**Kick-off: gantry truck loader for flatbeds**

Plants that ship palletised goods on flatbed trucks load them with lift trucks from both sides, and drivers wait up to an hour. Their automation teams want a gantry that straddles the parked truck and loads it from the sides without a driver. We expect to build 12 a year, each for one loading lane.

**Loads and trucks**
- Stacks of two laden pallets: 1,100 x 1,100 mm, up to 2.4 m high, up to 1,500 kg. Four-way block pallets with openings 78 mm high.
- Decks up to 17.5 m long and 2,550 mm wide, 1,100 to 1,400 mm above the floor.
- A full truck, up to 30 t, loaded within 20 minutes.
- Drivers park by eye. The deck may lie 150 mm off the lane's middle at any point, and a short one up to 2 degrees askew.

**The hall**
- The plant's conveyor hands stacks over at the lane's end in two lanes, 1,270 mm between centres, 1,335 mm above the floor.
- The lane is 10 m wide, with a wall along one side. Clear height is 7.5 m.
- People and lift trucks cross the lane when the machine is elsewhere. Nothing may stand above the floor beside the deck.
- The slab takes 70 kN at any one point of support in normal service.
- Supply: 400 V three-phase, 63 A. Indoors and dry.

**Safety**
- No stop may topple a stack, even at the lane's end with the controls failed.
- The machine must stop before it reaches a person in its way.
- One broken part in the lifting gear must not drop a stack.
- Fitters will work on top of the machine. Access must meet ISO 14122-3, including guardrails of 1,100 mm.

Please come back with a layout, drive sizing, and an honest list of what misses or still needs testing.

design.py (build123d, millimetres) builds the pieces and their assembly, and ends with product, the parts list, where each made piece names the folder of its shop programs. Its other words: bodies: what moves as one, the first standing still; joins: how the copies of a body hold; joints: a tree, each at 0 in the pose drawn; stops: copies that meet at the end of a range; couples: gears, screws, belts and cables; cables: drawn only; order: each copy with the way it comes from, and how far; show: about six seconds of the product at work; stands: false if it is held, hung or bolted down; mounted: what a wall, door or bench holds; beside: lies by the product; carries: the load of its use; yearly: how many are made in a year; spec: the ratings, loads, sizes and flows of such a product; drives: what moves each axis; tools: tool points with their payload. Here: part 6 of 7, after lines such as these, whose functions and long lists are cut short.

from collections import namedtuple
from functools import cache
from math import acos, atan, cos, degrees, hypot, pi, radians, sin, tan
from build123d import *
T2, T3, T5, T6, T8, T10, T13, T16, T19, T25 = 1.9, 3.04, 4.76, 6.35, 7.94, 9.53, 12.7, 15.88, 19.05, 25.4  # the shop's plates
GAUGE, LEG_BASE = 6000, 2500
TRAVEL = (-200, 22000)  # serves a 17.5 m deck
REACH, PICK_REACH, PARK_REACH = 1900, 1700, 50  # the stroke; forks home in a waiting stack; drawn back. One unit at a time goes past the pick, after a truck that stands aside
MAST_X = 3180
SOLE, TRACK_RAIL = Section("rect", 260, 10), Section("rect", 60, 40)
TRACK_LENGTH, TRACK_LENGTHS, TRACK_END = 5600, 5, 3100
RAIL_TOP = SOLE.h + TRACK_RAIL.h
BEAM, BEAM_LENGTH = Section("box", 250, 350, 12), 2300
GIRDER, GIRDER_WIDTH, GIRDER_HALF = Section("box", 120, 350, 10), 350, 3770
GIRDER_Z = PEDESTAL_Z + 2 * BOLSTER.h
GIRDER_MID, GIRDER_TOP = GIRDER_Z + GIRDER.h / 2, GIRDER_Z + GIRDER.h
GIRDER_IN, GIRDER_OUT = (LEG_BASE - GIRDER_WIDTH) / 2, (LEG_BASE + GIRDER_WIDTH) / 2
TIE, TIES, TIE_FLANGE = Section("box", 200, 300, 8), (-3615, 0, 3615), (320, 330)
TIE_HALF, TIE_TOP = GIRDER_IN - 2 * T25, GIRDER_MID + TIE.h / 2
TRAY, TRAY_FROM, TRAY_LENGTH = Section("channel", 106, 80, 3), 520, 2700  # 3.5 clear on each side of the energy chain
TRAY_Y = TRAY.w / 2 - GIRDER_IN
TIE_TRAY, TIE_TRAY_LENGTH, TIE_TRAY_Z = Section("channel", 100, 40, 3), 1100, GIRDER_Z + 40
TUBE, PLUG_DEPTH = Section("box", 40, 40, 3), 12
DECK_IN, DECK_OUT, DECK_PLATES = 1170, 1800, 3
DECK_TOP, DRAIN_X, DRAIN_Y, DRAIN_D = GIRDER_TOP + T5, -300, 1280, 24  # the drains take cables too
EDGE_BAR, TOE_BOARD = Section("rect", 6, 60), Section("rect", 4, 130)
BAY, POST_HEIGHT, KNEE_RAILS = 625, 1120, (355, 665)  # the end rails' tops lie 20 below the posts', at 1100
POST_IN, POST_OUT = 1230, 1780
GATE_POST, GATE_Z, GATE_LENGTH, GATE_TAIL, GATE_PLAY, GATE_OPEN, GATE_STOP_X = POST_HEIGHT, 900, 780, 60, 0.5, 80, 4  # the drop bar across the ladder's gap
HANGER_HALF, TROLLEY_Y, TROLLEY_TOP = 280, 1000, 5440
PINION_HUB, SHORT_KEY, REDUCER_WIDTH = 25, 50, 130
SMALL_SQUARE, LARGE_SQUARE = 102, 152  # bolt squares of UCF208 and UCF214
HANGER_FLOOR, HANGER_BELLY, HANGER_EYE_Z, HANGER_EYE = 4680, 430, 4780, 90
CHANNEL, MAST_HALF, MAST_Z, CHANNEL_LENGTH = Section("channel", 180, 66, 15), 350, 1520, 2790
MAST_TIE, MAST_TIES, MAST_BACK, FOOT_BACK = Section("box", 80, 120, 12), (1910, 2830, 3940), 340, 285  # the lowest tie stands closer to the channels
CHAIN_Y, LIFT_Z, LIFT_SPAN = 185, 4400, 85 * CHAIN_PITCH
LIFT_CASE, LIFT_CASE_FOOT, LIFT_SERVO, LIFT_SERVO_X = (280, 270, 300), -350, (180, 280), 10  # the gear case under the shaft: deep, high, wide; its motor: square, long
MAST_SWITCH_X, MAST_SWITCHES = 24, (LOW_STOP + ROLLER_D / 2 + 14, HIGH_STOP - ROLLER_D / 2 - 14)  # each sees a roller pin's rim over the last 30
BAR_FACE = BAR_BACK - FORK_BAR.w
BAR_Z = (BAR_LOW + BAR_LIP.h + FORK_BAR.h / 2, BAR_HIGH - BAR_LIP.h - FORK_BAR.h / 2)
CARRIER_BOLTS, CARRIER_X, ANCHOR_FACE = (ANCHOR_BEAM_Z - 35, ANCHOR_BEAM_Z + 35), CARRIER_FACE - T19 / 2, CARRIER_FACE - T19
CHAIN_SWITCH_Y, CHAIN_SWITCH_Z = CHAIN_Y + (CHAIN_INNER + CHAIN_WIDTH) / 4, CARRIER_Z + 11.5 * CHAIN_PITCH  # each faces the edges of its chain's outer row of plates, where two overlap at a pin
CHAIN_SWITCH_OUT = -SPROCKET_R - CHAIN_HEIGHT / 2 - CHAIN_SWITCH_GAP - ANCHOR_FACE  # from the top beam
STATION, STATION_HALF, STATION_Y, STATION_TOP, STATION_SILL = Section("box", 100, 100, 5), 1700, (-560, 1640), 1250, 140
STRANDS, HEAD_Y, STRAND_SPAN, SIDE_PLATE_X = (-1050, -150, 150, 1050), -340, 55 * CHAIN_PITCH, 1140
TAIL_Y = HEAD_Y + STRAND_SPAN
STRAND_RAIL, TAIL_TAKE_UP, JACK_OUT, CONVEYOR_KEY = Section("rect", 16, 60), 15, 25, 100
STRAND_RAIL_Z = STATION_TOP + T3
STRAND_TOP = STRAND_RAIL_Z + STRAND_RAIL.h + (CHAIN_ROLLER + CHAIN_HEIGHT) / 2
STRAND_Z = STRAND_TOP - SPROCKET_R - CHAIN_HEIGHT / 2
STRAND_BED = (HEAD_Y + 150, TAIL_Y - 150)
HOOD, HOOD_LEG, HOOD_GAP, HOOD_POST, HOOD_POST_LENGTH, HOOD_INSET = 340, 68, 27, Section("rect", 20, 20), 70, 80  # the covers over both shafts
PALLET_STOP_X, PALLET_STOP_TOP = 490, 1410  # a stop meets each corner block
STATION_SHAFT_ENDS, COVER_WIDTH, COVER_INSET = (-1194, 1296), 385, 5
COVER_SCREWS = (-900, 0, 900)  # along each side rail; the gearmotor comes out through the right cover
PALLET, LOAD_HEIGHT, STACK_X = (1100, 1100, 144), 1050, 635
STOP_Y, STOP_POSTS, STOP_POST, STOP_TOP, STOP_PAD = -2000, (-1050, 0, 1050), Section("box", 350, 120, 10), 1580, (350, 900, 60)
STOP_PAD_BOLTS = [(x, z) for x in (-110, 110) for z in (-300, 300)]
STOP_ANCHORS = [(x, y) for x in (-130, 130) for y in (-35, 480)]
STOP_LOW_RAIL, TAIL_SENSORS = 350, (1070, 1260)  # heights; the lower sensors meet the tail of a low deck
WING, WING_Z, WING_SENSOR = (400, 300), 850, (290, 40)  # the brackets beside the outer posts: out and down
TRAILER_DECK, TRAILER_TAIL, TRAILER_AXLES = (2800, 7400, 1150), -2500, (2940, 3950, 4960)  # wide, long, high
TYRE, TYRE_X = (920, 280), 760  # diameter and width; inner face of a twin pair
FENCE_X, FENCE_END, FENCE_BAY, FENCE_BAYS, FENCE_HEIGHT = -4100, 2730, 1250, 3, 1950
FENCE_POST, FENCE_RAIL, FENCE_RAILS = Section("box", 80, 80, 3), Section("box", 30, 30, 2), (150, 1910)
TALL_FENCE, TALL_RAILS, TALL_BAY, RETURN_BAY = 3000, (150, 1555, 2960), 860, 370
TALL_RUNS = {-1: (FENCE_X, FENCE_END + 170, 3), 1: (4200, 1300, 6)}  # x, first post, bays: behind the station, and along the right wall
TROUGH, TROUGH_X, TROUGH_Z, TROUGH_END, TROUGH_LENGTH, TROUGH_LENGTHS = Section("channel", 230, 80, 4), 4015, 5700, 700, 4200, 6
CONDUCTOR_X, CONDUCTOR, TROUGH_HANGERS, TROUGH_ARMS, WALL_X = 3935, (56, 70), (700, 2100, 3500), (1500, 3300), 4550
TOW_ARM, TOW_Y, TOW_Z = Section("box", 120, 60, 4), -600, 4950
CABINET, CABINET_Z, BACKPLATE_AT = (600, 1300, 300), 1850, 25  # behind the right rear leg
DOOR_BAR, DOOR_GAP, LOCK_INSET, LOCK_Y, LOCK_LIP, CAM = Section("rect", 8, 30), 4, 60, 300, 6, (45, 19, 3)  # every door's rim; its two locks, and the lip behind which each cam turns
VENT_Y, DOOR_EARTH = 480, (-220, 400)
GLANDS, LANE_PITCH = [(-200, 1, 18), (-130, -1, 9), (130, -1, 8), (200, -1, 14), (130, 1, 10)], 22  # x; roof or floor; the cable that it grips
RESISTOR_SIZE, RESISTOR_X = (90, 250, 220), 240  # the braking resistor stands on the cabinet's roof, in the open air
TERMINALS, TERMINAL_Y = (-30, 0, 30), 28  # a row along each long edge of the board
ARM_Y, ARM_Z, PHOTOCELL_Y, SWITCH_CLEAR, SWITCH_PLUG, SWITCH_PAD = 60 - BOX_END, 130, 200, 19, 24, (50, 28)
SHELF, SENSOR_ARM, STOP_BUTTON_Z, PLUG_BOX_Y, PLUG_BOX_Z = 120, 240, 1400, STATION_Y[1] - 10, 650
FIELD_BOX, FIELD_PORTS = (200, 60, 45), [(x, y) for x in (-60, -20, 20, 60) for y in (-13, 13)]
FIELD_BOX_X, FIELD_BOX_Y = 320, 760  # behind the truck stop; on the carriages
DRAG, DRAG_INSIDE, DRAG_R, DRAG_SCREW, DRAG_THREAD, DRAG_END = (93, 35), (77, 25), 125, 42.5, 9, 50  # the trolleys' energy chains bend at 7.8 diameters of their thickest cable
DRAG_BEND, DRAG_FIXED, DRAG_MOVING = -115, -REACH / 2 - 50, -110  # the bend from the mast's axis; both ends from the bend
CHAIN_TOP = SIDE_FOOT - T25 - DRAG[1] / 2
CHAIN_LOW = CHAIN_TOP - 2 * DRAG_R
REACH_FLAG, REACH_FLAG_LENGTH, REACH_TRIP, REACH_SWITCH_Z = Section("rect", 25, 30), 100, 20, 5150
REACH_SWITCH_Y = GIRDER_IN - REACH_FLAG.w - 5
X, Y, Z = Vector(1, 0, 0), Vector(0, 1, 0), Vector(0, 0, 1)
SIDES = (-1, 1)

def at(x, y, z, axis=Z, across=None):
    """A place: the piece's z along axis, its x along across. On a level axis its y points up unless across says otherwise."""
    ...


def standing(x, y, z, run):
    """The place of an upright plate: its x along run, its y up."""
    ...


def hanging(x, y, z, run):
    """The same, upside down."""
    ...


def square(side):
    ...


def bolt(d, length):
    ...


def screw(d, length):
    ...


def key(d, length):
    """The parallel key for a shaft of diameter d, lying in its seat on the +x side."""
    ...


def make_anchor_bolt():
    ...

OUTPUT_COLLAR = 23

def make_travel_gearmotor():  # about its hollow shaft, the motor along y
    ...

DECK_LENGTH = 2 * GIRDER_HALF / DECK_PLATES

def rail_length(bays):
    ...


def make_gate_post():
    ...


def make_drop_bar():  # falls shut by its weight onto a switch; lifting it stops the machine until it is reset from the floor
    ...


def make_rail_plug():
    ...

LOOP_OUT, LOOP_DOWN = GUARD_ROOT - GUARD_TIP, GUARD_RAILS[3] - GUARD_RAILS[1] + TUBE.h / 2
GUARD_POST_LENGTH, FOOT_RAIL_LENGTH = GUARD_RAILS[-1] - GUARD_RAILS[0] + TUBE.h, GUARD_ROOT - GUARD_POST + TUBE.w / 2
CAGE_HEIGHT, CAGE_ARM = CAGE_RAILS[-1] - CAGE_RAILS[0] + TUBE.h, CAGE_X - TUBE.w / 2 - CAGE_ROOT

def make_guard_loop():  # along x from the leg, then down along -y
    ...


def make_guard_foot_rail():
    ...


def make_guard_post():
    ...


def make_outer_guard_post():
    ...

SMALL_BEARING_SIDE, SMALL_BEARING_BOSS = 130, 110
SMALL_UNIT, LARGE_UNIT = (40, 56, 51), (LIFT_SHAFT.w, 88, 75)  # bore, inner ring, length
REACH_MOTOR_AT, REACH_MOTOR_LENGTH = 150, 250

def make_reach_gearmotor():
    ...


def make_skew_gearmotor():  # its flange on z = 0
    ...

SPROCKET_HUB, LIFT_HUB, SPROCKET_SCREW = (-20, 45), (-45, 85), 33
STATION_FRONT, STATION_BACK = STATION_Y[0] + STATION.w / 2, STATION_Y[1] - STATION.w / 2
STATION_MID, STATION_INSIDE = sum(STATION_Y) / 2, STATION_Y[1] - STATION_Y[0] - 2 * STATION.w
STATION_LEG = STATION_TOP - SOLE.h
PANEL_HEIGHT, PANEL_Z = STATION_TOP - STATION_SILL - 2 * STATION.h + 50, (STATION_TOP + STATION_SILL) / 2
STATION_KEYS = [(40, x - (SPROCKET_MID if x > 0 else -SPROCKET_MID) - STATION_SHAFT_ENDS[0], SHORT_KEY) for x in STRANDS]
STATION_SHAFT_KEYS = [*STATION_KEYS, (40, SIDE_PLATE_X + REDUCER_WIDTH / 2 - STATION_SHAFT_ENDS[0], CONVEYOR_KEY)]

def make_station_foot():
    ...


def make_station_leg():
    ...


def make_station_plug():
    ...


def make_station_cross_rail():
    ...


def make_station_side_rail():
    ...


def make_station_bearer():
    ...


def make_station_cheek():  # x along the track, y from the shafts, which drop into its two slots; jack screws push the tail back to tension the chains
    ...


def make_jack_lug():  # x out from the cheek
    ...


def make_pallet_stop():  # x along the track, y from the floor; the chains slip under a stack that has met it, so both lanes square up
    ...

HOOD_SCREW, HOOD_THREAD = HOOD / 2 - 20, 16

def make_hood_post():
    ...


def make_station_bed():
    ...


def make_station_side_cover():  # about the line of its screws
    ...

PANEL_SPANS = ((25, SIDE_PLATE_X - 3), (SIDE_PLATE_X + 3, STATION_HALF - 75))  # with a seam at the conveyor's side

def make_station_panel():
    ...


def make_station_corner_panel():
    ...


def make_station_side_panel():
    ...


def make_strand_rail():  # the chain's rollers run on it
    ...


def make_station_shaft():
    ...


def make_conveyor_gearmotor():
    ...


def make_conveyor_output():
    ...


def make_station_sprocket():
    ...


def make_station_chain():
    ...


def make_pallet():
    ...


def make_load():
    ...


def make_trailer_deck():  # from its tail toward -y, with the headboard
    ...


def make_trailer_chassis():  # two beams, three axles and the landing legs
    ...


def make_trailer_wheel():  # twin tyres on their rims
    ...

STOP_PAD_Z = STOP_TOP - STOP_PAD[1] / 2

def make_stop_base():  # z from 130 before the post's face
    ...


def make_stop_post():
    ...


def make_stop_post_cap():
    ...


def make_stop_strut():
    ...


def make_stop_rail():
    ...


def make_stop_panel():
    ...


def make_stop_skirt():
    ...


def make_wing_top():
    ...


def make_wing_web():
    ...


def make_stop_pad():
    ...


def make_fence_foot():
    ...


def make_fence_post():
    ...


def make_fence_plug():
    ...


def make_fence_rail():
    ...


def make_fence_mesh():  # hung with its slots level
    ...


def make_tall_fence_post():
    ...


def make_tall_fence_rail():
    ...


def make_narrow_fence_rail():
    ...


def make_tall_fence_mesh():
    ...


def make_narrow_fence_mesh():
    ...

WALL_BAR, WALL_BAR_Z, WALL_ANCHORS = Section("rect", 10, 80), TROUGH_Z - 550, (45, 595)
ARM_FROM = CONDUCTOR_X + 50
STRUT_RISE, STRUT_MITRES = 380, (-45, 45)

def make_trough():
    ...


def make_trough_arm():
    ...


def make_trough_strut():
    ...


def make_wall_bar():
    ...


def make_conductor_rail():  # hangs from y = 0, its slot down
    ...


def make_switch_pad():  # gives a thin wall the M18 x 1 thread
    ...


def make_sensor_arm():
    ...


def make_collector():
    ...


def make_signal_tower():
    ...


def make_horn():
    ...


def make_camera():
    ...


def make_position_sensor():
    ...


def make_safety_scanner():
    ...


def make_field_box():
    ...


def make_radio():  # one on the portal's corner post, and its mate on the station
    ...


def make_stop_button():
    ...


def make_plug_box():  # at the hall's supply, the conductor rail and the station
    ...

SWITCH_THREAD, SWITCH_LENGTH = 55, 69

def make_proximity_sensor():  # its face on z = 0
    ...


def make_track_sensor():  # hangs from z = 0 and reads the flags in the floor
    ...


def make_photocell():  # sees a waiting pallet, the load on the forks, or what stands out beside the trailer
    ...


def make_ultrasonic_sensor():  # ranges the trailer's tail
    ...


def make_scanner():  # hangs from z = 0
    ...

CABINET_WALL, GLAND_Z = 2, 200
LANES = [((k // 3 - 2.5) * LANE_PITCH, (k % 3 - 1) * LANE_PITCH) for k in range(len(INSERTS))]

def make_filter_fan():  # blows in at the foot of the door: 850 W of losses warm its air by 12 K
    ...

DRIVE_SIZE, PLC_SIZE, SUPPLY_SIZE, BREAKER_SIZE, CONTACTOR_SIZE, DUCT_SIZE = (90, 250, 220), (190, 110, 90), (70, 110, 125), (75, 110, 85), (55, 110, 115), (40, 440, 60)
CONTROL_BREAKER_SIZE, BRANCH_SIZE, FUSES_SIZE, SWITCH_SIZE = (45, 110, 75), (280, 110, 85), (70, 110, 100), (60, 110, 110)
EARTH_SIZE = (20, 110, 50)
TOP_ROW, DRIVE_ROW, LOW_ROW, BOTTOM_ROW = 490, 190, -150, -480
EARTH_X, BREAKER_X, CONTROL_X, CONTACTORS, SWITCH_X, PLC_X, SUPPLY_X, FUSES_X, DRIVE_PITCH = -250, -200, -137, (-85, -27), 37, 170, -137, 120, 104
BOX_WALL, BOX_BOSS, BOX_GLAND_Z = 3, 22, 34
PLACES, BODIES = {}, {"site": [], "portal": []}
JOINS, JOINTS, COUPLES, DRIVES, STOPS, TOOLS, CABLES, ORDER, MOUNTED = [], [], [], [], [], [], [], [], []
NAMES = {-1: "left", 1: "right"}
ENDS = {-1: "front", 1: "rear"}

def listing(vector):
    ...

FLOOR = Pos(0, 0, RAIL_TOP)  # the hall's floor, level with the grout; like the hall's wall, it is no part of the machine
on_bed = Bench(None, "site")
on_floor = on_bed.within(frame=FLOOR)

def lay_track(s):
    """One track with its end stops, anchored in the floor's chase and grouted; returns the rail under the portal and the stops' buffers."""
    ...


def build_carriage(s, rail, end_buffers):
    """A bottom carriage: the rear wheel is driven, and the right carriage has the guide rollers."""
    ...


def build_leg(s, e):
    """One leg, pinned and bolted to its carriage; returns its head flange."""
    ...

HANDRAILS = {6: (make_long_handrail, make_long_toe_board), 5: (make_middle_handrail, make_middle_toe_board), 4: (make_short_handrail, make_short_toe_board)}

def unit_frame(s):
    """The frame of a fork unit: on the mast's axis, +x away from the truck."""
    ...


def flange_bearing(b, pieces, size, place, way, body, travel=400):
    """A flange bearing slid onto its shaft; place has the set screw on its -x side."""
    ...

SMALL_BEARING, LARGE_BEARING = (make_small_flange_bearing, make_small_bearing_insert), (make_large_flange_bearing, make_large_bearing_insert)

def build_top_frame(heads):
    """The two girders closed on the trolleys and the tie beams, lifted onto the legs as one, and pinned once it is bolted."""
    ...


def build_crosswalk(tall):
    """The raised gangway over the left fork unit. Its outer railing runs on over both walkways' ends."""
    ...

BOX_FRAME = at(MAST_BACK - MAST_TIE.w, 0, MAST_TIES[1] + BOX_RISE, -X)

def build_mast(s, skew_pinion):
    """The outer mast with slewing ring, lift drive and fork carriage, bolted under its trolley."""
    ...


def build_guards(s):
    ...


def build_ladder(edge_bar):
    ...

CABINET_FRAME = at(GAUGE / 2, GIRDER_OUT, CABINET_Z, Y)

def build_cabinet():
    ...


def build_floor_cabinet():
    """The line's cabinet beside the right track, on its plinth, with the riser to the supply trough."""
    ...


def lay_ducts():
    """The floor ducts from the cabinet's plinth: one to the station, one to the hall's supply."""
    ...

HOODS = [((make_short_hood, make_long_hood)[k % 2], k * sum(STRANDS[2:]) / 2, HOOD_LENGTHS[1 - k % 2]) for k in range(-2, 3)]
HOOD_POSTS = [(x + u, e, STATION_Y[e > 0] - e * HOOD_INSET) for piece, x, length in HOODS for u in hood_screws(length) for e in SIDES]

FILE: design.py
def build_station():
    """The pickup station: two lanes of two chain strands, which the front shaft draws up to the pallet stops."""
    b, edge = on_floor.aside("station"), STATION_HALF - STATION.w / 2
    levels, rows = (STATION_SILL + STATION.h / 2, STATION_TOP - STATION.h / 2), {-1: STATION_FRONT, 1: STATION_BACK}
    legs, cross, feet, sides, cheeks = {}, {}, [], {}, {}
    for e, y in rows.items():
        end = b.aside(ENDS[e])
        for k in (-1, 0, 1):
            legs[e, k] = end.put(make_station_leg, at(k * edge, y, SOLE.h), X, weld=cross.get((e, k - 1), []))
            feet.append(end.put(make_station_foot, at(k * edge, y - e * 70, SOLE.h / 2, e * Y), -Z, weld=[legs[e, k]]))
            if k < 1:
                cross[e, k] = end.put_all(make_station_cross_rail, [at(k * edge + STATION.w / 2, y, z, X) for z in levels], X, weld=[legs[e, k]])
        b.fit(end, Y)
        for c in SIDES if e < 0 else ():
            sides[c] = b.put_all(make_station_side_rail, [at(c * edge, y + STATION.w / 2, z, Y) for z in levels], Y)
            cheeks[c] = b.put(make_station_cheek, standing(c * (SIDE_PLATE_X - T13 / 2), 0, STRAND_Z, Y), Y)
        for c in SIDES:
            JOINS.extend([[rail, legs[e, c], "weld"] for rail in sides[c]] + [[cheeks[c], cross[e, min(c, 0)][1], "weld"]])
    bed_mid = sum(STRAND_BED) / 2
    cheeks[0] = b.put(make_station_cheek, standing(0, 0, STRAND_Z, Y), weld=[legs[e, 0] for e in SIDES])
    bearers = [b.put(make_station_bearer, at(c * T13 / 2, y, levels[1], c * X), weld=[cheeks[0], cheeks[c]]) for c in SIDES for y in (STRAND_BED[0] + 60, bed_mid, STRAND_BED[1] - 60)]
    bed = b.put(make_station_bed, at(0, bed_mid, STATION_TOP + T3 / 2), weld=bearers)
    b.put_all(make_switch_pad, [at(s * STACK_X, PHOTOCELL_Y, STATION_TOP + T3 + T8 / 2) for s in SIDES], weld=[bed])
    b.put_all(make_strand_rail, [at(x, STRAND_BED[0], STRAND_RAIL_Z + STRAND_RAIL.h / 2, Y) for x in STRANDS], weld=[bed])
    for c in SIDES:
        b.put_all(make_pallet_stop, [standing(c * STACK_X + u * PALLET_STOP_X, 0, 0, Y) for u in SIDES], weld=cross[-1, min(c, 0)][1:])
        b.put(make_station_side_panel, standing(c * (STATION_HALF + T2 / 2), STATION_MID, PANEL_Z, Y), c * X, weld=sides[c])
        for e, y in rows.items():
            b.put_all(make_hood_post, [at(x, v, STATION_TOP) for x, end, v in HOOD_POSTS if end == e and c * x > 0], weld=cross[e, min(c, 0)][1:])
            for piece, span in zip((make_station_panel, make_station_corner_panel), PANEL_SPANS):
                b.put(piece, standing(c * sum(span) / 2, y + e * (STATION.w + T2) / 2, PANEL_Z, X), e * Y, weld=cross[e, min(c, 0)])
    seats, jack_y = ((-1, -1, SIDE_PLATE_X), (0, 1, T13 / 2), (1, 1, SIDE_PLATE_X)), TAIL_Y - SMALL_BEARING_SIDE / 2 - 1 - T13
    for k, c, face in seats:
        b.put(make_jack_lug, standing(c * face, jack_y + T13 / 2, STRAND_Z, c * X), weld=[cheeks[k]])
    behind = STATION_HALF - 10, STATION_Y[1] + SHELF / 2
    devices = [
        b.device(make_plug_box, STATION_HALF + SHELF / 2, PLUG_BOX_Y, PLUG_BOX_Z, [legs[1, 1]], X, X),
        *[b.device(piece, *behind, z, [legs[1, 1]], Y, Y) for piece, z in ((make_radio, 850), (make_stop_button, 1100))],
    ]
    for device in devices:
        device(b)
    for s in SIDES:
        b.sensor(make_photocell, at(s * STACK_X, PHOTOCELL_Y, STATION_TOP + 25, -Z), 25 - T3 - T8, behind=False)
    BARE_LEGS.extend(legs[e, 0] for e in SIDES)
    wheels = {}
    for e, y, name in ((-1, HEAD_Y, "conveyor"), (1, TAIL_Y, "conveyor tail")):
        body = b.joint(name, "site", (0, y, STRAND_Z), X)
        shaft, place = b.aside(f"{ENDS[e]} shaft"), at(STATION_SHAFT_ENDS[0], y, STRAND_Z, X, -Z)
        shaft.put(make_station_shaft, place, body=body)
        flange_bearing(shaft, SMALL_BEARING, SMALL_UNIT, at(T13 / 2, y, STRAND_Z, X, -Z), X, body, STATION_SHAFT_ENDS[1] + 20)()
        for x, (d, middle, length) in sorted(zip(STRANDS, STATION_KEYS), key=lambda seat: abs(seat[0])):
            out = X if x > 0 else -X
            hub = at(x, y, STRAND_Z, -out, -Z)
            shaft.put(key(d, length), place * Pos(0, 0, middle), -Z, 30, body)
            wheels[e, x] = shaft.put(make_station_sprocket, hub, out, STATION_SHAFT_ENDS[1] - abs(x) + 100, body)
            shaft.lock(hub, d, SPROCKET_SCREW, 16, body)
        for c in SIDES:
            seat = at(c * SIDE_PLATE_X, y, STRAND_Z, c * X, -Z)
            if c > 0 and e < 0:
                output = at(SIDE_PLATE_X, y, STRAND_Z, -X, -Z)
                shaft.put(key(40, CONVEYOR_KEY), place * Pos(0, 0, STATION_SHAFT_KEYS[-1][1]), -Z, 30, body)
                motor = shaft.step([shaft.copy(make_conveyor_gearmotor, at(SIDE_PLATE_X, y, STRAND_Z, X, -Y)), shaft.copy(make_conveyor_output, output, body)], X)
                shaft.lock(output, 40, -REDUCER_WIDTH - OUTPUT_COLLAR / 2, 10, body)
                DRIVES.append({"joint": name, "by": motor, "rated": 800, "peak": 1200, "speed": 120, "brake": True})  # 6.4 N m x 150 x 0.85; 3 t ask 450 N m
            else:
                flange_bearing(shaft, SMALL_BEARING, SMALL_UNIT, seat, c * X, body)()
        b.fit(shaft, Z, 500)
        for k, c, face in seats:
            spots = lambda x: [(c * x, y + u, STRAND_Z + v) for u, v in square(SMALL_SQUARE)]
            if e < 0 and k > 0:
                b.fasten(bolt(12, 35), spots(face - T13), -X)
            else:
                b.bolt_bearing(spots(face), c * X, T13, 50)
    tip = TAIL_Y - SMALL_BEARING_BOSS / 2
    for k, c, face in seats:
        b.adjuster(f"jack screw {k + 2}", 55, (c * (face + JACK_OUT), tip, STRAND_Z), -Y, tip - jack_y, [(jack_y - tip - 2) * Y, 200 * Z])
    for x in STRANDS:
        chain = b.step([b.copy(make_station_chain, at(x, HEAD_Y, STRAND_Z, X, Y))], in_place="opened")[0]
    COUPLES.append({"follows": "conveyor tail", "drive": "conveyor", "between": [wheels[1, x], wheels[-1, x]], "belt": chain})
    on_floor.fit(b, Z, 1500)
    MOUNTED.extend(feet + on_floor.fasten(make_anchor_bolt, [(k * edge, y + e * 115, SOLE.h) for e, y in rows.items() for k in (-1, 0, 1)], Z))


def cover_station():
    top, edge = STATION_TOP + HOOD_POST_LENGTH + T3, STATION_HALF - STATION.w / 2
    on_floor.put_all(make_station_side_cover, [at(c * edge, STATION_MID, STATION_TOP + T3 / 2, Z, c * X) for c in SIDES])
    on_floor.fasten(screw(6, 16), [(c * edge, STATION_MID + y, STATION_TOP + T3) for c in SIDES for y in COVER_SCREWS], Z)
    for piece, x, length in HOODS:
        on_floor.put_all(piece, [at(x, STATION_Y[e > 0] - e * (HOOD_INSET + HOOD_SCREW), top, -Z, e * Y) for e in SIDES])
    on_floor.fasten(screw(8, 16), [(x, y, top) for x, e, y in HOOD_POSTS], Z)


def build_truck_stop():
    b, y, rails, posts, bases = on_floor.aside("truck stop"), STOP_Y + STOP_POST.h / 2, [], [], []
    for x in STOP_POSTS:
        posts.append(b.put(make_stop_post, at(x, y, SOLE.h), X, weld=rails[-3:]))
        bases.append(b.put(make_stop_base, at(x, STOP_Y - 130, SOLE.h / 2, Y), -Z, weld=posts[-1:]))
        b.put(make_stop_post_cap, at(x, y, STOP_TOP + T6 / 2), weld=posts[-1:])
        b.put(make_stop_strut, standing(x, STOP_Y + STOP_POST.h, SOLE.h, Y), Y, weld=[posts[-1], bases[-1]])
        if x < STOP_POSTS[-1]:
            levels = (STOP_LOW_RAIL, STOP_TOP - STOP_PAD[1] + STATION.h / 2, STOP_TOP - STATION.h / 2)
            rails += b.put_all(make_stop_rail, [at(x + STOP_POST.w / 2, y, z, X) for z in levels], X, weld=posts[-1:])
    face, bays = y - STATION.w / 2, [x + STOP_POSTS[2] / 2 for x in STOP_POSTS[:2]]
    for k, x in enumerate(bays):
        b.put(make_stop_panel, standing(x, face - T5 / 2, STOP_PAD_Z, X), -Y, weld=rails[3 * k + 1 : 3 * k + 3])
        b.put(make_stop_skirt, standing(x, face - T5 / 2, SOLE.h + STOP_LOW_RAIL / 2, X), -Y, weld=[rails[3 * k]])
    root, wings = STOP_POSTS[2] + STOP_POST.w / 2, {}
    for c, post in zip(SIDES, posts[::2]):
        web = b.put(make_wing_web, hanging(c * root, y, WING_Z - T10, c * X), c * X, weld=[post])
        wings[c] = b.put(make_wing_top, at(c * (root + WING[0] / 2), y, WING_Z - T10 / 2), weld=[web, post])
    b.device(make_stop_button, SHELF / 2 - root - WING[0], y, WING_Z + T13, [wings[-1]])(b)
    b.device(make_field_box, FIELD_BOX_X, y + 15, levels[1] + STATION.h / 2 + T13, [rails[4]], way=Y)(b)
    for c, x in zip(SIDES, bays):
        b.sensor(make_photocell, at(c * (root + WING_SENSOR[0]), y - T8 / 2 - 10, WING_Z - T10 - WING_SENSOR[1], Y), T8 + 10)
        for z in TAIL_SENSORS:
            b.sensor(make_ultrasonic_sensor, at(x, face - 15, z, Y), 15)
    b.put_all(make_stop_pad, [at(x, STOP_Y, STOP_PAD_Z, -Y) for x in STOP_POSTS], -Y)
    b.fasten(bolt(10, 40), [(x + u, STOP_Y - 25, STOP_PAD_Z + z) for x in STOP_POSTS for u, z in STOP_PAD_BOLTS], -Y, 90)
    on_floor.fit(b, Z, 1800)
    MOUNTED.extend(bases + on_floor.fasten(make_anchor_bolt, [(x + u, STOP_Y + v, SOLE.h) for x in STOP_POSTS for u, v in STOP_ANCHORS], Z))


def build_fence():
    """The fence along the left side of the station."""
    b, rails, feet, rows = on_floor.aside("fence"), [], [], [FENCE_END - k * FENCE_BAY for k in range(FENCE_BAYS + 1)]
    for y in rows:
        post = b.put(make_fence_post, at(FENCE_X, y, SOLE.h), -Y, weld=rails)
        feet.append(b.put(make_fence_foot, at(FENCE_X - 110, y, SOLE.h / 2, X), -Z, weld=[post]))
        if y > rows[-1]:
            rails = b.put_all(make_fence_rail, [at(FENCE_X, y - FENCE_POST.w / 2, z, -Y) for z in FENCE_RAILS], -Y, weld=[post])
            b.put(make_fence_mesh, at(FENCE_X - FENCE_RAIL.w / 2, y - FENCE_BAY / 2, sum(FENCE_RAILS) / 2, -X, Z), -X, weld=rails)
    b.device(make_stop_button, FENCE_X, y - (FENCE_POST.w + SHELF) / 2, STOP_BUTTON_Z, [post], way=-Y)(b)
    on_floor.fit(b, -X, 1000)
    MOUNTED.extend(feet + on_floor.fasten(make_anchor_bolt, [(FENCE_X + c * 75, y, SOLE.h) for y in rows for c in SIDES], Z))


def build_tall_fence(s):
    """The high panels beside the stacks' way to the station; the right run turns inward at its far end."""
    (x, y, count), b, rails, feet, anchors = TALL_RUNS[s], on_floor.aside(f"{NAMES[s]} tall fence"), [], [], []
    bays = [(Y, TALL_BAY, make_tall_fence_rail, make_tall_fence_mesh)] * count + [(-X, RETURN_BAY, make_narrow_fence_rail, make_narrow_fence_mesh)] * (s > 0)
    spot = Vector(x, y, 0)
    for bay in [*bays, None]:
        post = b.put(make_tall_fence_post, at(*spot + SOLE.h * Z), Z, TALL_FENCE, weld=rails)
        feet.append(b.put(make_fence_foot, at(spot.X - 110, spot.Y, SOLE.h / 2, X), -Z, weld=[post]))
        anchors += [(spot.X + c * 75, spot.Y, SOLE.h) for c in SIDES]
        if bay:
            run, length, rail, mesh = bay
            inward = s * Z.cross(run)
            rails = b.put_all(rail, [at(*spot + run * FENCE_POST.w / 2 + z * Z, run) for z in TALL_RAILS], run, weld=[post])
            b.put(mesh, at(*spot + run * length / 2 + inward * FENCE_RAIL.w / 2 + TALL_RAILS[1] * Z, inward), inward, weld=rails)
            spot += run * length
    on_floor.fit(b, Z, 1000)
    MOUNTED.extend(feet + on_floor.fasten(make_anchor_bolt, anchors, Z))


def hang_trough():
    """The supply trough on its wall brackets, with the conductor rail under its inner edge."""
    starts, slant = [TROUGH_END - k * TROUGH_LENGTH for k in range(TROUGH_LENGTHS)], Vector(-1, 0, 1).normalized()
    for start in starts:
        b, arms = on_bed.aside(f"trough at {start}"), []
        trough = b.put(make_trough, at(TROUGH_X, start, TROUGH_Z, -Y))
        for y in (start - z for z in TROUGH_ARMS):
            arm = b.put(make_trough_arm, at(ARM_FROM, y, TROUGH_Z - TUBE.h / 2, X), -Z, weld=[trough])
            bar = b.put(make_wall_bar, at(WALL_X - WALL_BAR.w / 2, y, WALL_BAR_Z), X, weld=[arm])
            b.put(make_trough_strut, at(WALL_X - WALL_BAR.w, y, TROUGH_Z - TUBE.h - STRUT_RISE, slant, Y.cross(-slant)), Y, weld=[arm, bar])
            MOUNTED.append(bar)
        if start == TROUGH_END:
            b.device(make_plug_box, TROUGH_X, start + SHELF / 2, TROUGH_Z + T13, [trough], Y, Y)(b)
        on_bed.fit(b, X, 1000)
        MOUNTED.extend(on_bed.fasten(make_anchor_bolt, [(WALL_X - WALL_BAR.w, start - y, WALL_BAR_Z + z) for y in TROUGH_ARMS for z in WALL_ANCHORS], -X))
        on_bed.put(make_conductor_rail, at(CONDUCTOR_X, start, TROUGH_Z, -Y), *((Y, TROUGH_LENGTH + 200) if start == TROUGH_END else (-Z, 200)))
        on_bed.fasten(screw(8, 16), [(CONDUCTOR_X, start - z, TROUGH_Z + TROUGH.wall) for z in TROUGH_HANGERS], Z, 100)


def plug_tubes():
    """After painting, a plug goes into every tube end that is still open."""
    every = lambda piece: [f"{piece.piece}-{k + 1}" for k in range(len(PLACES[piece.piece]))]
    start, end = at(0, 0, 0, -Z), lambda length: Pos(0, 0, length)
    for plug, tubes, mouth in (
        *((make_rail_plug, every(rail), end(rail_length(bays))) for bays, (rail, toe) in HANDRAILS.items()),
        *((make_rail_plug, every(make_guard_post), mouth) for mouth in (start, end(GUARD_POST_LENGTH))),
        *((make_rail_plug, every(make_outer_guard_post), mouth) for mouth in (start, end(CAGE_HEIGHT))),
        (make_rail_plug, every(make_guard_loop), at(LOOP_OUT, -LOOP_DOWN, 0, -Y)),
        (make_rail_plug, every(make_guard_foot_rail), end(FOOT_RAIL_LENGTH)),
        (make_rail_plug, every(make_gate_post), end(GATE_POST)),
        *((make_rail_plug, every(make_drop_bar), mouth) for mouth in (start, end(GATE_LENGTH))),
        (make_rail_plug, every(make_sensor_arm), end(SENSOR_ARM)),
        (make_rail_plug, every(make_trough_arm), start),
        (make_fence_plug, every(make_fence_post), end(FENCE_HEIGHT - SOLE.h)),
        (make_fence_plug, every(make_tall_fence_post), end(TALL_FENCE - SOLE.h)),
        (make_station_plug, BARE_LEGS, end(STATION_LEG)),
    ):
        for tube in tubes:
            name, number = tube.rsplit("-", 1)
            place, body = PLACES[name][int(number) - 1] * mouth, next(body for body in BODIES if tube in BODIES[body])
            on_bed.put(plug, place, Plane(place).z_dir, PLUG_DEPTH + 2, body, press=[tube])


def park_trailer():
    """The trailer that is loaded, backed up to the truck stop."""
    place = Pos(0, TRAILER_TAIL, 0)
    wheels = [at(c * TYRE_X, TRAILER_TAIL - y, TYRE[0] / 2, c * X) for c in SIDES for y in TRAILER_AXLES]
    parts = [on_floor.copy(make_trailer_deck, place), on_floor.copy(make_trailer_chassis, place), *(on_floor.copy(make_trailer_wheel, wheel) for wheel in wheels)]
    return on_floor.step(parts, -Y, 3000)


def set_down_stack(s):
    """Two laden pallets, one on the other, waiting on the station. They go on and off their forks along the blades."""
    b = on_floor.within(f"{NAMES[s]} stack", Pos(s * STACK_X, 0, STRAND_TOP))
    b.joint(b.body, f"{NAMES[s]} fork carriage", (0, 0, 0), s * X, "slide", range=[0, PICK_REACH], loose=True)
    under = []
    for z in (0, PALLET[2] + LOAD_HEIGHT):
        under = [b.put(make_pallet, Pos(0, 0, z), Y, 3000, rests=under)]
        under = [b.put(make_load, Pos(0, 0, z + PALLET[2]), Y, 3000, rests=under)]


FORKS, BARE_LEGS = [], []
on_bed.joint("travel", "site", (0, 0, RAIL_TOP), -Y, "slide", "portal", range=list(TRAVEL), lifts_off=True)
tracks = {s: lay_track(s) for s in SIDES}
leg_heads = {}
for s in SIDES:
    build_carriage(s, *tracks[s])
    leg_heads |= {(s, e): build_leg(s, e) for e in SIDES}
skew_pinions, ladder_edge, tall_posts = build_top_frame(leg_heads)
for s in SIDES:
    build_mast(s, skew_pinions[s])
    build_guards(s)
build_crosswalk(tall_posts)
build_ladder(ladder_edge)
build_cabinet()
hang_trough()
build_station()
build_truck_stop()
build_floor_cabinet()
lay_ducts()
build_fence()
for s in SIDES:
    build_tall_fence(s)
plug_tubes()
cover_station()
for s in SIDES:
    set_down_stack(s)
TRAILER_PARTS = park_trailer()



# Ties hold the fixed runs to the steelwork and the straps; they aren't drawn
def path(body, *points, frame=None, radius=None):
    """Corners of a cable's way on one body."""
    if frame is None:
        frame = FLOOR if body == "site" else Location()
    return [(body, (frame * Pos(point)).position, radius) for point in points]


def in_lane(corners, offset):
    """The way of one cable of a bundle: beside the bundle's middle line by offset, which turns with it at each corner."""
    points, lane = [point for body, point, radius in corners], []
    ways = [(b - a).normalized() for a, b in zip(points, points[1:])]
    for (body, point, radius), before, after in zip(corners, ways[:1] + ways, ways + ways[-1:]):
        mitre = offset.dot(after) / (1 + before.dot(after))
        lane.append((body, point + offset - before * mitre, radius))
        offset -= (before + after) * mitre
    return lane


def lay(d, corners, finish="black rubber"):
    """A cable from its first corner to its last, bent at four diameters' radius."""
    points = [point for body, point, radius in corners]
    runs = [b - a for a, b in zip(points, points[1:])]
    ways = [run.normalized() for run in runs]
    cuts = [0, *[(radius or 4 * d) * tan(radians(a.get_angle(b)) / 2) for (body, point, radius), a, b in zip(corners[1:], ways, ways[1:])], 0]
    room = [1, *[min(1, 0.99 * run.length / (a + b + 1e-9)) for run, a, b in zip(runs, cuts, cuts[1:])], 1]
    through = []
    for k, (body, point, radius) in enumerate(corners):
        cut, before, after = cuts[k] * min(room[k : k + 2]), ways[max(k - 1, 0)], ways[min(k, len(ways) - 1)]
        for spot, way in [(point - before * cut, before), (point + after * cut, after)][cut < 1 :]:
            if not through or (spot - Vector(through[-1][1])).length > d / 2:
                through.append([body, [round(v, 1) for v in spot], listing(way)])
    CABLES.append({"d": d, "finish": finish, "through": through})


def plug(body, piece, copy, *points):
    """The last corners of a cable, in the coordinates of a bought piece's copy."""
    return path(body, *points, frame=PLACES[piece.piece][copy])


def cabinet(*points):
    return path("portal", *points, frame=CABINET_FRAME)


PANEL, ROOF, BEFORE_DOOR = BACKPLATE_AT + T5, CABINET[1] / 2, CABINET[2] - 25
LEG_X, LEG_Y, RISER_X, RISER_Y, UNDER_GIRDER = GAUGE / 2, LEG_BASE / 2, 3660, GIRDER_OUT + 42, GIRDER_Z - 50
RISER = [(LEG_X, RISER_Y, 4200), (RISER_X, RISER_Y, 4200), (RISER_X, RISER_Y, 4400), (RISER_X, LEG_Y, 4620)]
TRUNK = cabinet((0, ROOF - 70, GLAND_Z), (0, ROOF + 110, GLAND_Z), (0, ROOF + 310, RISER_Y - GIRDER_OUT)) + path("portal", *RISER, (RISER_X, LEG_Y, GIRDER_MID), (0, LEG_Y, GIRDER_MID))
FREE_LANES = list(LANES)


def trunk(source, x):
    """From its terminal out through the cabinet's roof, up the right rear leg, and along inside the rear girder to x."""
    across, deep = FREE_LANES.pop(0)
    *lane, (body, end, radius) = in_lane(TRUNK, Vector(-across, deep, 0))
    return source + lane + path(body, (x, end.Y, end.Z))


def down_to(corners, z):
    body, point, radius = corners[-1]
    return corners + path(body, (point.X, point.Y, z))


def from_drive(x, z=GLAND_Z):
    top = DRIVE_ROW + DRIVE_SIZE[1] / 2
    return cabinet((x, top, z), (x, top + 50, z))


def front(size):
    return PANEL + size[2]


def from_controller(x):
    return cabinet((x, TOP_ROW, front(PLC_SIZE)), (x, TOP_ROW, GLAND_Z), (x - 60, TOP_ROW + 20, GLAND_Z))


def from_switch(k):
    """From port k of the Ethernet switch."""
    x, y = SWITCH_X + (k % 3 - 1) * 18, TOP_ROW + 10 - k // 3 * 12
    return cabinet((x, y, front(SWITCH_SIZE)), (x, y, GLAND_Z))


def terminal(k):
    """A cable's first corners at terminal k of a junction box's board; 0 to 2 are the upper row."""
    x, up = TERMINALS[k % 3], 1 if k < 3 else -1
    return (x, up * TERMINAL_Y, BOX_GLAND_Z), (x, up * (TERMINAL_Y + 90), BOX_GLAND_Z)


def port(body, copy, k):
    """A cable's last corners at socket k of a field box."""
    return plug(body, make_field_box, copy, *[(*FIELD_PORTS[k], FIELD_BOX[2] + rise) for rise in (60, 0)])


def into_button(body, copy):
    return plug(body, make_stop_button, copy, (0, 0, 150), (0, 0, 80))


def wire_cabinet():
    hop = lambda d, a, b, z: lay(d, cabinet(a, (*a[:2], z), (*b[:2], z), b))
    breaker, control, contactor, branch = (front(size) for size in (BREAKER_SIZE, CONTROL_BREAKER_SIZE, CONTACTOR_SIZE, BRANCH_SIZE))
    supply, fuses, switch, controller = (front(size) for size in (SUPPLY_SIZE, FUSES_SIZE, SWITCH_SIZE, PLC_SIZE))
    for k in (-1, 0, 1):  # the three phases, 10 mm2 each
        y, x = TOP_ROW - 18 + 10 * k, CONTACTORS[1] + 12 * k
        hop(7, (BREAKER_X + 15, y, breaker), (CONTACTORS[0] - 15, y, contactor), 180)
        hop(7, (CONTACTORS[0], y, contactor), (CONTACTORS[1], y, contactor), 180)
        hop(7, (x, TOP_ROW + 10, contactor), (x, LOW_ROW - 20, branch), BEFORE_DOOR - 10)
    hop(8, (BREAKER_X + 15, TOP_ROW + 10, breaker), (CONTROL_X + 10, TOP_ROW + 10, control), 160)
    hop(8, (CONTROL_X - 10, TOP_ROW + 25, control), (SUPPLY_X - 10, BOTTOM_ROW + 20, supply), BEFORE_DOOR)
    hop(8, (SUPPLY_X + 15, BOTTOM_ROW - 20, supply), (FUSES_X - 20, BOTTOM_ROW - 20, fuses), 200)
    hop(8, (FUSES_X + 20, BOTTOM_ROW + 20, fuses), (PLC_X - 30, TOP_ROW - 25, controller), BEFORE_DOOR)
    hop(8, (FUSES_X - 20, BOTTOM_ROW + 20, fuses), (SWITCH_X + 18, TOP_ROW - 28, switch), BEFORE_DOOR)
    hop(6, (SWITCH_X + 18, TOP_ROW + 25, switch), (PLC_X - 60, TOP_ROW + 25, controller), 170)
    lay(5, cabinet((FUSES_X, BOTTOM_ROW, fuses), (FUSES_X, BOTTOM_ROW, BEFORE_DOOR - 20), (0, -VENT_Y, BEFORE_DOOR - 20)) + plug("portal", make_filter_fan, 0, (0, 0, 0)))
    for x in CONTACTORS:
        hop(4, (PLC_X - 80, TOP_ROW + 30, controller), (x, TOP_ROW + 30, contactor), 160)
    bar, (x, y), top = front(EARTH_SIZE), DOOR_EARTH, DRIVE_ROW + DRIVE_SIZE[1] / 2
    for way in (  # earth: from the supply's core, to the door, to the bolt in the leg, and to the drives
        [(EARTH_X, 520, bar), (EARTH_X, 520, 160), (-212, 520, 160), (-212, 520, breaker)],
        [(EARTH_X, 500, bar), (EARTH_X, 500, 265), (x, y, 265), (x, y, CABINET[2] + DOOR_BAR.h - 14)],
        [(EARTH_X + 6, 480, bar), (EARTH_X + 6, 480, 120), (-286, 480, 120), (-286, 500, 13), (-150, 550, 13), (-58, 550, 6)],
        [(EARTH_X, 462, bar), (EARTH_X, 462, 130), (-235, 380, 130), (-235, top, 130)],
    ):
        lay(6, cabinet(*way), "#9bb832 plastic")
    row, bottom, low = [k * DRIVE_PITCH for k in range(-2, 3)], DRIVE_ROW - DRIVE_SIZE[1] / 2, LOW_ROW + DRIVE_SIZE[1] / 2
    for x, d in zip(row, (14, 10, 14, 10, 12)):  # each drive from its own breaker
        start, end = 0.55 * x, 0.9 * x
        lay(d, cabinet((start, LOW_ROW + 20, branch), (start, LOW_ROW + 20, 175), (start, low - 30, 175), (end, bottom - 35, 175), (end, bottom, 175)))
    lay(12, cabinet((100, LOW_ROW - 20, branch), (100, LOW_ROW - 20, 175), (row[-1] - DRIVE_SIZE[0] / 2, LOW_ROW - 20, 175)))
    lay(6, cabinet((230, TOP_ROW - 20, controller), (230, TOP_ROW - 20, 150), (230, top, 150)))
    lay(8, cabinet((FUSES_X + 20, BOTTOM_ROW - 20, fuses), (FUSES_X + 20, BOTTOM_ROW - 20, 160), (row[-1] + 25, BOTTOM_ROW - 20, 160), (row[-1] + 25, low - DRIVE_SIZE[1], 160)))
    for d, z in ((10, 110), (8, 220)):  # the DC link, and the safety bus with the brakes' 24 V, from drive to drive
        for a, b in zip(row, row[1:]):
            lay(d, cabinet((a + 18, bottom, z), (a + 18, bottom - 40, z), (b - 18, bottom - 40, z), (b - 18, bottom, z)))
        lay(d, cabinet((row[-1] + 18, bottom, z), (row[-1] + 18, low, z)))
    x, side, d = GLANDS[-1]  # from a drive's brake chopper, through the roof, to the resistor
    over_roof = [(x, ROOF - 50, GLAND_Z), (x, ROOF + 80, GLAND_Z), (RESISTOR_X - RESISTOR_SIZE[0] / 2, ROOF + 80, GLAND_Z)]
    lay(d, cabinet((row[-1], top, 225), (row[-1], TOP_ROW, 225), *over_roof))


def wire_travel():
    """Supply, both travel motors, and the carriages' field boxes."""
    x = GLANDS[0][0]
    inlet = cabinet((x, 520, front(BREAKER_SIZE)), (x, 520, GLAND_Z), (x, ROOF + 130, GLAND_Z))
    beside = down_to(in_lane(TRUNK, 76 * X)[2:-2], UNDER_GIRDER)
    tow = path("portal", (RISER_X + 76, TOW_Y + 230, UNDER_GIRDER), (CONDUCTOR_X, TOW_Y + 230, UNDER_GIRDER + 200))
    lay(18, inlet + beside + tow + plug("portal", make_collector, 0, (0, 230, 40), (0, 100, 40)))
    feed, side = TROUGH_Z - CONDUCTOR[1] / 2, CONDUCTOR_X - CONDUCTOR[0] / 2
    lay(18, plug("site", make_plug_box, 0, (55, 0, 70), (TROUGH_X - side + 80, 0, 70)) + path("site", (side - 80, TROUGH_END - 60, feed), (side, TROUGH_END - 60, feed), frame=Location()))
    power = lambda k: plug("portal", make_travel_gearmotor, k, (261, 560, 0), (245, 455, 0))
    encoder = lambda k: plug("portal", make_travel_gearmotor, k, (135, 910, 0), (135, 850, 0))
    out = lambda x: cabinet((x, -ROOF + 90, GLAND_Z), (x, -ROOF - 60, GLAND_Z))
    round_leg = lambda s: path("portal", (s * (LEG_X - 190), RISER_Y, 950), (s * (LEG_X - 190), 900, 950)) + port("portal", s > 0, 6 + (s > 0))
    bottom = LOW_ROW - DRIVE_SIZE[1] / 2
    lay(14, cabinet((200, bottom, GLAND_Z)) + out(200)[1:] + plug("portal", make_travel_gearmotor, 1, (261, 820, 30)) + power(1))
    lay(8, cabinet((180, bottom, GLAND_Z), (180, bottom - 80, GLAND_Z)) + out(130) + encoder(1))
    down = down_to(from_switch(6)[:1] + cabinet((SWITCH_X - 18, TOP_ROW - 14, BEFORE_DOOR + 10)), CABINET_Z + BOTTOM_ROW + 150)
    lay(9, down + out(-130) + path("portal", (LEG_X + 130, RISER_Y, 950)) + round_leg(1))
    for k, (d, source) in enumerate(((14, from_drive(190)), (8, from_drive(225)), (9, from_switch(0)))):
        way = trunk(source, -RISER_X) + path("portal", *[(-x + 22 * k * (x == LEG_X), y - 25 * (y > LEG_Y), z + 22 * k) for x, y, z in reversed(RISER)])
        end = (
            down_to(way, 1250) + plug("portal", make_travel_gearmotor, 0, (261, 900, -150), (261, 700, 0)) + power(0),
            down_to(way, 1180) + encoder(0),
            down_to(way, 950) + round_leg(-1),
        )
        lay(d, end[k])

def wire_carriage(s):
    """From a carriage's field box to both safety scanners, the track switch, the leg's stop button and the position sensor."""
    k, web, arm, y = int(s > 0), BEAM.w / 2 + 6, BEAM.w / 2 + SENSOR_ARM - 20, FIELD_BOX_Y
    side = lambda *points: path("portal", *[(s * (LEG_X + out), y, z) for out, y, z in points])
    box = lambda n, inner: port("portal", k, n + (inner == (s > 0)))[::-1]
    scanner = lambda e: plug("portal", make_safety_scanner, 2 * k + (e > 0), (0, 120, 22), (0, 50, 22))
    lay(7, box(0, True) + side((-web, y - 100, 560), (-web, y - 160, 400), (-web, -900, 400), (-arm, -1100, 185)) + scanner(-1))
    lay(6, box(2, True) + side((-web, y - 80, 560), (-web, y - 140, 385), (-web, -880, 385), (-250, -1100, 240), (-250, ARM_Y + 200, 240)) + plug("portal", make_track_sensor, k, (0, 124, -20), (0, 54, -20)))
    lay(7, box(0, False) + side((web + 20, y - 60, 580), (web + 20, y, 400), (arm, 1100, 185)) + scanner(1))
    lay(7, box(2, False) + side((240, y + 100, 700), (240, 1360, 700), (300, 1360, 900), (300, 1360, STOP_BUTTON_Z + 150)) + into_button("portal", k))
    if s > 0:
        lay(7, box(4, False) + side((230, y + 140, 685), (230, 1560, 685)) + plug("portal", make_position_sensor, 0, (0, 150, 40), (0, 55, 40)))


def wire_walkways():
    """Scanner, cameras and radio, and the front walkway's field box with horn, signal tower, stop button and the drop bar's switch."""
    face, under_deck, under_tray, low = GIRDER_OUT + 6, GIRDER_TOP - EDGE_BAR.h - 10, TIE_TRAY_Z - 6, UNDER_GIRDER - 22

    def forward(k):
        x = 130 + 14 * k
        return down_to(trunk(from_switch(1 + k), x + 90), low) + path("portal", (x + 90, 900, low), (x, 600, under_tray), (x, -600, under_tray), (x, -800, low), (x, -1120, low))

    outward = lambda x: path("portal", (x, -face, low), (x, -face, under_deck), (x, -DECK_OUT - 90, under_deck))
    lay(7, forward(0) + path("portal", (130, -GIRDER_OUT + 85, low)) + plug("portal", make_scanner, 0, (0, 130, -30), (0, 77.5, -30)))
    lay(7, forward(1) + outward(360) + plug("portal", make_camera, 0, (90, -90, 55), (90, 0, 55), (40, 0, 55)))
    drain = DECK_LENGTH + DRAIN_X
    slot = path("portal", (300, -LEG_Y, low), (300, -LEG_Y, GIRDER_MID), (drain - 100, -LEG_Y, GIRDER_MID), (drain, -DRAIN_Y, GIRDER_TOP - 60), (drain, -DRAIN_Y, DECK_TOP + 248))
    lay(9, forward(2) + slot + port("portal", 2, 0))
    way = trunk(from_switch(4), DRAIN_X + 100)
    lay(7, way + path("portal", (DRAIN_X, DRAIN_Y, GIRDER_TOP - 60)) + plug("portal", make_camera, 1, (DRAIN_X + 85, DRAIN_Y - POST_IN, 55), (-90, 0, 55), (-40, 0, 55)))
    x, corner, tie = TIES[2] + 60, GIRDER_HALF + 22, TIE_TOP - TIE.h - 5
    under_tie = path("portal", (x, 960, UNDER_GIRDER), (x, 800, tie), (x, -800, tie), (x, -960, GIRDER_Z - 14), (corner, -1100, GIRDER_Z - 14), (corner, -GIRDER_OUT, GIRDER_Z - 14), (corner, -POST_OUT, under_deck))
    lay(7, down_to(trunk(from_switch(5), 0)[:-2], UNDER_GIRDER) + under_tie + plug("portal", make_radio, 0, (82, 0, 55), (35, 0, 55)))

    box, inner, outer, end = lambda k: port("portal", 2, k)[::-1], -POST_IN - 30, 30 - POST_OUT, 6 * BAY - 30
    lay(6, box(6) + path("portal", (2440, inner, DECK_TOP + 248), (2850, inner, DECK_TOP + 248)) + plug("portal", make_horn, 0, (0, 130, 60), (0, 45, 60)))
    round_end = lambda z, x: path("portal", (2440, inner, DECK_TOP + 230), (2440, inner, z), (end, inner, z), (end, outer, z), (x, outer, z))
    lay(6, box(7) + round_end(DECK_TOP + 60, 3340) + plug("portal", make_signal_tower, 0, (100, 15, 50), (12.5, 0, 50)))
    lay(6, box(4) + round_end(DECK_TOP + 45, -4 * BAY) + plug("portal", make_proximity_sensor, 0, (0, 0, SWITCH_LENGTH + 150), (0, 0, SWITCH_LENGTH)))
    along = path("portal", (2180, inner, DECK_TOP + 230), (2180, inner, DECK_TOP + 60), (-4.5 * BAY + 90, inner, DECK_TOP + 60))
    lay(7, box(2) + along + plug("portal", make_stop_button, 2, (90, 0, 150)) + into_button("portal", 2))


def wire_fork_unit(s):
    """Five cables by the middle tie and the energy chain to the trolley; three go on in a loop to the mast."""
    side, k, unit = NAMES[s], (s + 1) // 2, unit_frame(s)
    trolley, mast, carriage = (lambda *points, body=f"{side} {part}", **more: path(body, *points, frame=unit, **more) for part in ("trolley", "mast", "fork carriage"))
    tray_x, in_tray, web = (TIE.w + TIE_TRAY.w) / 2, TIE_TRAY_Z + 12, -HANGER_HALF - 50
    by_tie = [(LEG_Y, GIRDER_MID), (LEG_Y, UNDER_GIRDER), (810, UNDER_GIRDER), (620, in_tray), (-620, in_tray), (-810, UNDER_GIRDER), (TRAY_Y, UNDER_GIRDER)]
    by_girder = [(370, UNDER_GIRDER), (TRAY_FROM - 30, CHAIN_LOW), (MAST_X + DRAG_BEND + DRAG_FIXED, CHAIN_LOW)]
    fixed = path("portal", *[(s * tray_x, y, z) for y, z in by_tie], *[(s * x, TRAY_Y, z) for x, z in by_girder])
    bend = trolley(*[(DRAG_BEND + DRAG_R, s * TRAY_Y, z) for z in (CHAIN_LOW, CHAIN_TOP)], radius=DRAG_R)
    middle = fixed + bend + trolley((web, s * TRAY_Y, CHAIN_TOP), (web, -s * 300, CHAIN_TOP))

    def to_trolley(source, lane):
        first, second, *rest = in_lane(middle, s * lane * X)
        return down_to(trunk(source, first[1].X), UNDER_GIRDER) + rest

    def through_hanger(way, y, z):
        x = s * way[-1][1].X - MAST_X
        return way[:-1] + trolley((x, y, CHAIN_TOP), (x - 30, y, HANGER_EYE_Z + z))

    loop = lambda y, z: trolley((540 + z, y, HANGER_EYE_Z + z), radius=200) + mast((540 + z, y, 4230 - z), radius=200)
    plug_z, plug_x = LIFT_Z + LIFT_CASE_FOOT - LIFT_SERVO[1] + 60, LIFT_SERVO_X + LIFT_SERVO[0] / 2 + 25
    motor = lambda x, y, c: mast((x, y, 4230), (x, y, 4100), (x, c * LIFT_SERVO[0] / 6, 3980), (x, c * LIFT_SERVO[0] / 6, plug_z), (plug_x, c * LIFT_SERVO[0] / 6, plug_z))
    box = lambda n: path(f"{side} mast", *terminal(n), frame=unit * BOX_FRAME)
    lift_x, servo_x, drop = -(1 + s) * DRIVE_PITCH, -s * DRIVE_PITCH, MAST_BACK - MAST_TIE.w - BOX_GLAND_Z
    lay(16, through_hanger(to_trolley(from_drive(lift_x - 15), -29), 0, 0) + loop(0, 0) + motor(206, 0, 1))
    lay(8, through_hanger(to_trolley(from_drive(lift_x + 20), -14), -22, 0) + loop(-22, 0) + motor(206, -22, -1))
    socket = lambda piece, side_, x, y, z, out: plug(f"{side} trolley", piece, k, (x + side_ / 2 + 25 + out, y, z), (x + side_ / 2 + 25, y, z))
    end = socket(make_reach_gearmotor, 135, 0, REACH_MOTOR_AT + 22.5, REDUCER_WIDTH + REACH_MOTOR_LENGTH - 60, 60)
    level = end[0][1].Z
    lay(12, to_trolley(from_drive(servo_x - 15), 0)[:-1] + trolley((web, s * 450, CHAIN_TOP), (web, s * 450, level), (s * end[0][1].X - MAST_X, s * 450, level)) + end)
    lay(10, through_hanger(to_trolley(from_drive(servo_x + 20), 14), 22, 22) + trolley((170, 22, HANGER_EYE_Z + 22)) + socket(make_skew_gearmotor, 85, 0, -85 / 6, 300, 100))
    lay(10, through_hanger(to_trolley(from_controller(PLC_X + 20 * s), 28), 22, -8) + loop(22, -8) + mast((drop, 22, 4238), (drop, 22, 3500), (drop, 0, 3300)) + box(1)[::-1])

    # from the junction box: the reach switches, the beacon, the lift switches in each channel, and the carriage's sensors
    tail = SWITCH_LENGTH
    reach_switch = lambda c: trolley((0, c * (REACH_SWITCH_Y - tail), REACH_SWITCH_Z))
    back = mast((drop, 30, 3300), (drop, -8, 3500), (drop, -8, 4205)) + loop(-8, 25)[::-1]
    lay(6, box(0) + back + trolley((0, -8, HANGER_EYE_Z + 25), (0, -8, REACH_SWITCH_Z)) + reach_switch(-1))
    lay(6, reach_switch(-1) + reach_switch(1))
    lamp = -MAST_HALF - SHELF / 2
    lay(6, box(4) + mast((drop, 0, 2640), (drop, lamp, 2640), (drop, lamp, 3100), (160, lamp, 3420), (100, lamp, 3420)))
    plugs, skin = MAST_HALF - CHANNEL.wall + 1 + tail, MAST_HALF + T19 + 5
    for c in SIDES:
        (low, high), x = MAST_SWITCHES, -c * MAST_SWITCH_X
        switch = lambda z, up: mast((-40, c * skin, z + up * 200), (x, c * (plugs + 35), z + up * 70), (x, c * (plugs + 35), z), (x, c * plugs, z))
        lay(6, box(4 - c) + mast((drop, c * 30, 2600), (drop, c * skin, 2600), (-40, c * skin, 2500)) + switch(low, 1))
        lay(6, switch(low, 1)[::-1] + switch(high, -1))
    rear, behind = BAR_FACE - 10 + tail, ANCHOR_FACE + CHAIN_SWITCH_OUT - tail
    slack = lambda c: carriage((behind - 35, c * CHAIN_SWITCH_Y, CHAIN_SWITCH_Z), (behind, c * CHAIN_SWITCH_Y, CHAIN_SWITCH_Z))
    over_brace = mast((drop, -30, 3440), (112, -30, 3440))
    sag = mast((112, -30, 2400), radius=116) + carriage((-120, -30, 2400), radius=116)
    lay(7, box(2) + over_brace + sag + carriage((-120, -30, 3050), (behind - 35, -30, 3050), (behind - 35, -100, CHAIN_SWITCH_Z)) + slack(-1))
    lay(6, slack(-1)[::-1] + slack(1))
    lay(6, slack(1)[::-1] + carriage((-185, 100, 3150), (-185, 60, 2100), (-135, 60, BAR_Z[1] + 100), (-135, 0, BAR_Z[1]), (rear, 0, BAR_Z[1])))
    lay(6, carriage((rear, 0, BAR_Z[1]), (-135, 0, BAR_Z[1]), (-135, 0, BAR_Z[0]), (rear, 0, BAR_Z[0])))


def wire_station():
    """Conveyor, station, truck stop and fence, to the plug box for the line controller."""
    edge, socket = STATION_HALF + SHELF / 2, (135 / 2 + 25, REACH_MOTOR_AT + 22.5, REDUCER_WIDTH + REACH_MOTOR_LENGTH - 60)
    roof = lambda x, y, z: plug("site", make_plug_box, 1, (x, y, z), (x, y, 140))
    end = plug("site", make_conveyor_gearmotor, 0, Vector(socket) + 70 * X, socket)
    out, inside = end[0][1], STATION_HALF - STATION.w - 30
    window = path("site", (edge, PLUG_BOX_Y, out.Z), (edge, STATION_MID + 200, out.Z), (inside, STATION_MID + 200, out.Z), (inside, out.Y, out.Z), frame=Location())
    lay(12, plug("site", make_plug_box, 1, (0, 0, 140)) + window + end)
    for k, s in enumerate(SIDES):
        y, low = STATION_MID + 150 + 10 * k, STRAND_Z - 230
        under = path("site", (s * STACK_X, PHOTOCELL_Y, low), (SIDE_PLATE_X, y, low), (edge, y, low))
        lay(6, plug("site", make_photocell, 4 + k, (0, 0, SWITCH_LENGTH)) + under + roof(-15 * k - 25, 0, low - PLUG_BOX_Z - 20 * k - 40))
    lay(7, plug("site", make_radio, 1, (-35, 0, 55), (-85, 0, 55)) + roof(35, -15, 200))
    lay(7, plug("site", make_stop_button, 3, (-36, 0, 40), (-95, 0, 40)) + roof(20, -25, 400))

    y, high = STOP_Y + STOP_POST.h + 25, 1000
    behind = lambda k, x: path("site", (x, y + 8 * k, high), (FIELD_BOX_X + FIELD_PORTS[k][0], y + 8 * k, high)) + port("site", 3, k)
    for k in range(4):
        start = plug("site", make_ultrasonic_sensor, k, (0, 0, SWITCH_LENGTH), (0, 0, 150 + 8 * k))
        lay(6, start + behind(k, start[0][1].X))
    for k in (4, 5):
        start = plug("site", make_photocell, k + 2, (0, 0, SWITCH_LENGTH), (0, 0, 99 + 8 * k))
        lay(6, start + behind(k, start[0][1].X))
    start = into_button("site", 4)[::-1]
    lay(7, start + behind(6, start[0][1].X))
    x, wall = FIELD_BOX_X + FIELD_PORTS[7][0], lambda c: plug("site", make_plug_box, 1, (c * 130, 0, 70), (c * 55, 0, 70))
    floor = path("site", (x, y + 60, 900), (x, y + 60, 5), (x, y + 650, 5), (edge, y + 650, 5), (edge, PLUG_BOX_Y - 130, 5))
    lay(9, port("site", 3, 7)[::-1] + floor + wall(-1))
    start, x, y = into_button("site", 5)[::-1], FENCE_X + 130, TRACK_END + 100
    post = start[0][1]
    floor = path("site", (x, post.Y, post.Z - RAIL_TOP + 70), (x, post.Y, 4), (x, y, 4), (edge - 80, y, 4), (edge - 80, PLUG_BOX_Y + 350, 4), (edge, PLUG_BOX_Y + 170, 4))
    lay(7, start + floor + plug("site", make_plug_box, 1, (170, 0, 70)) + wall(1)[1:])
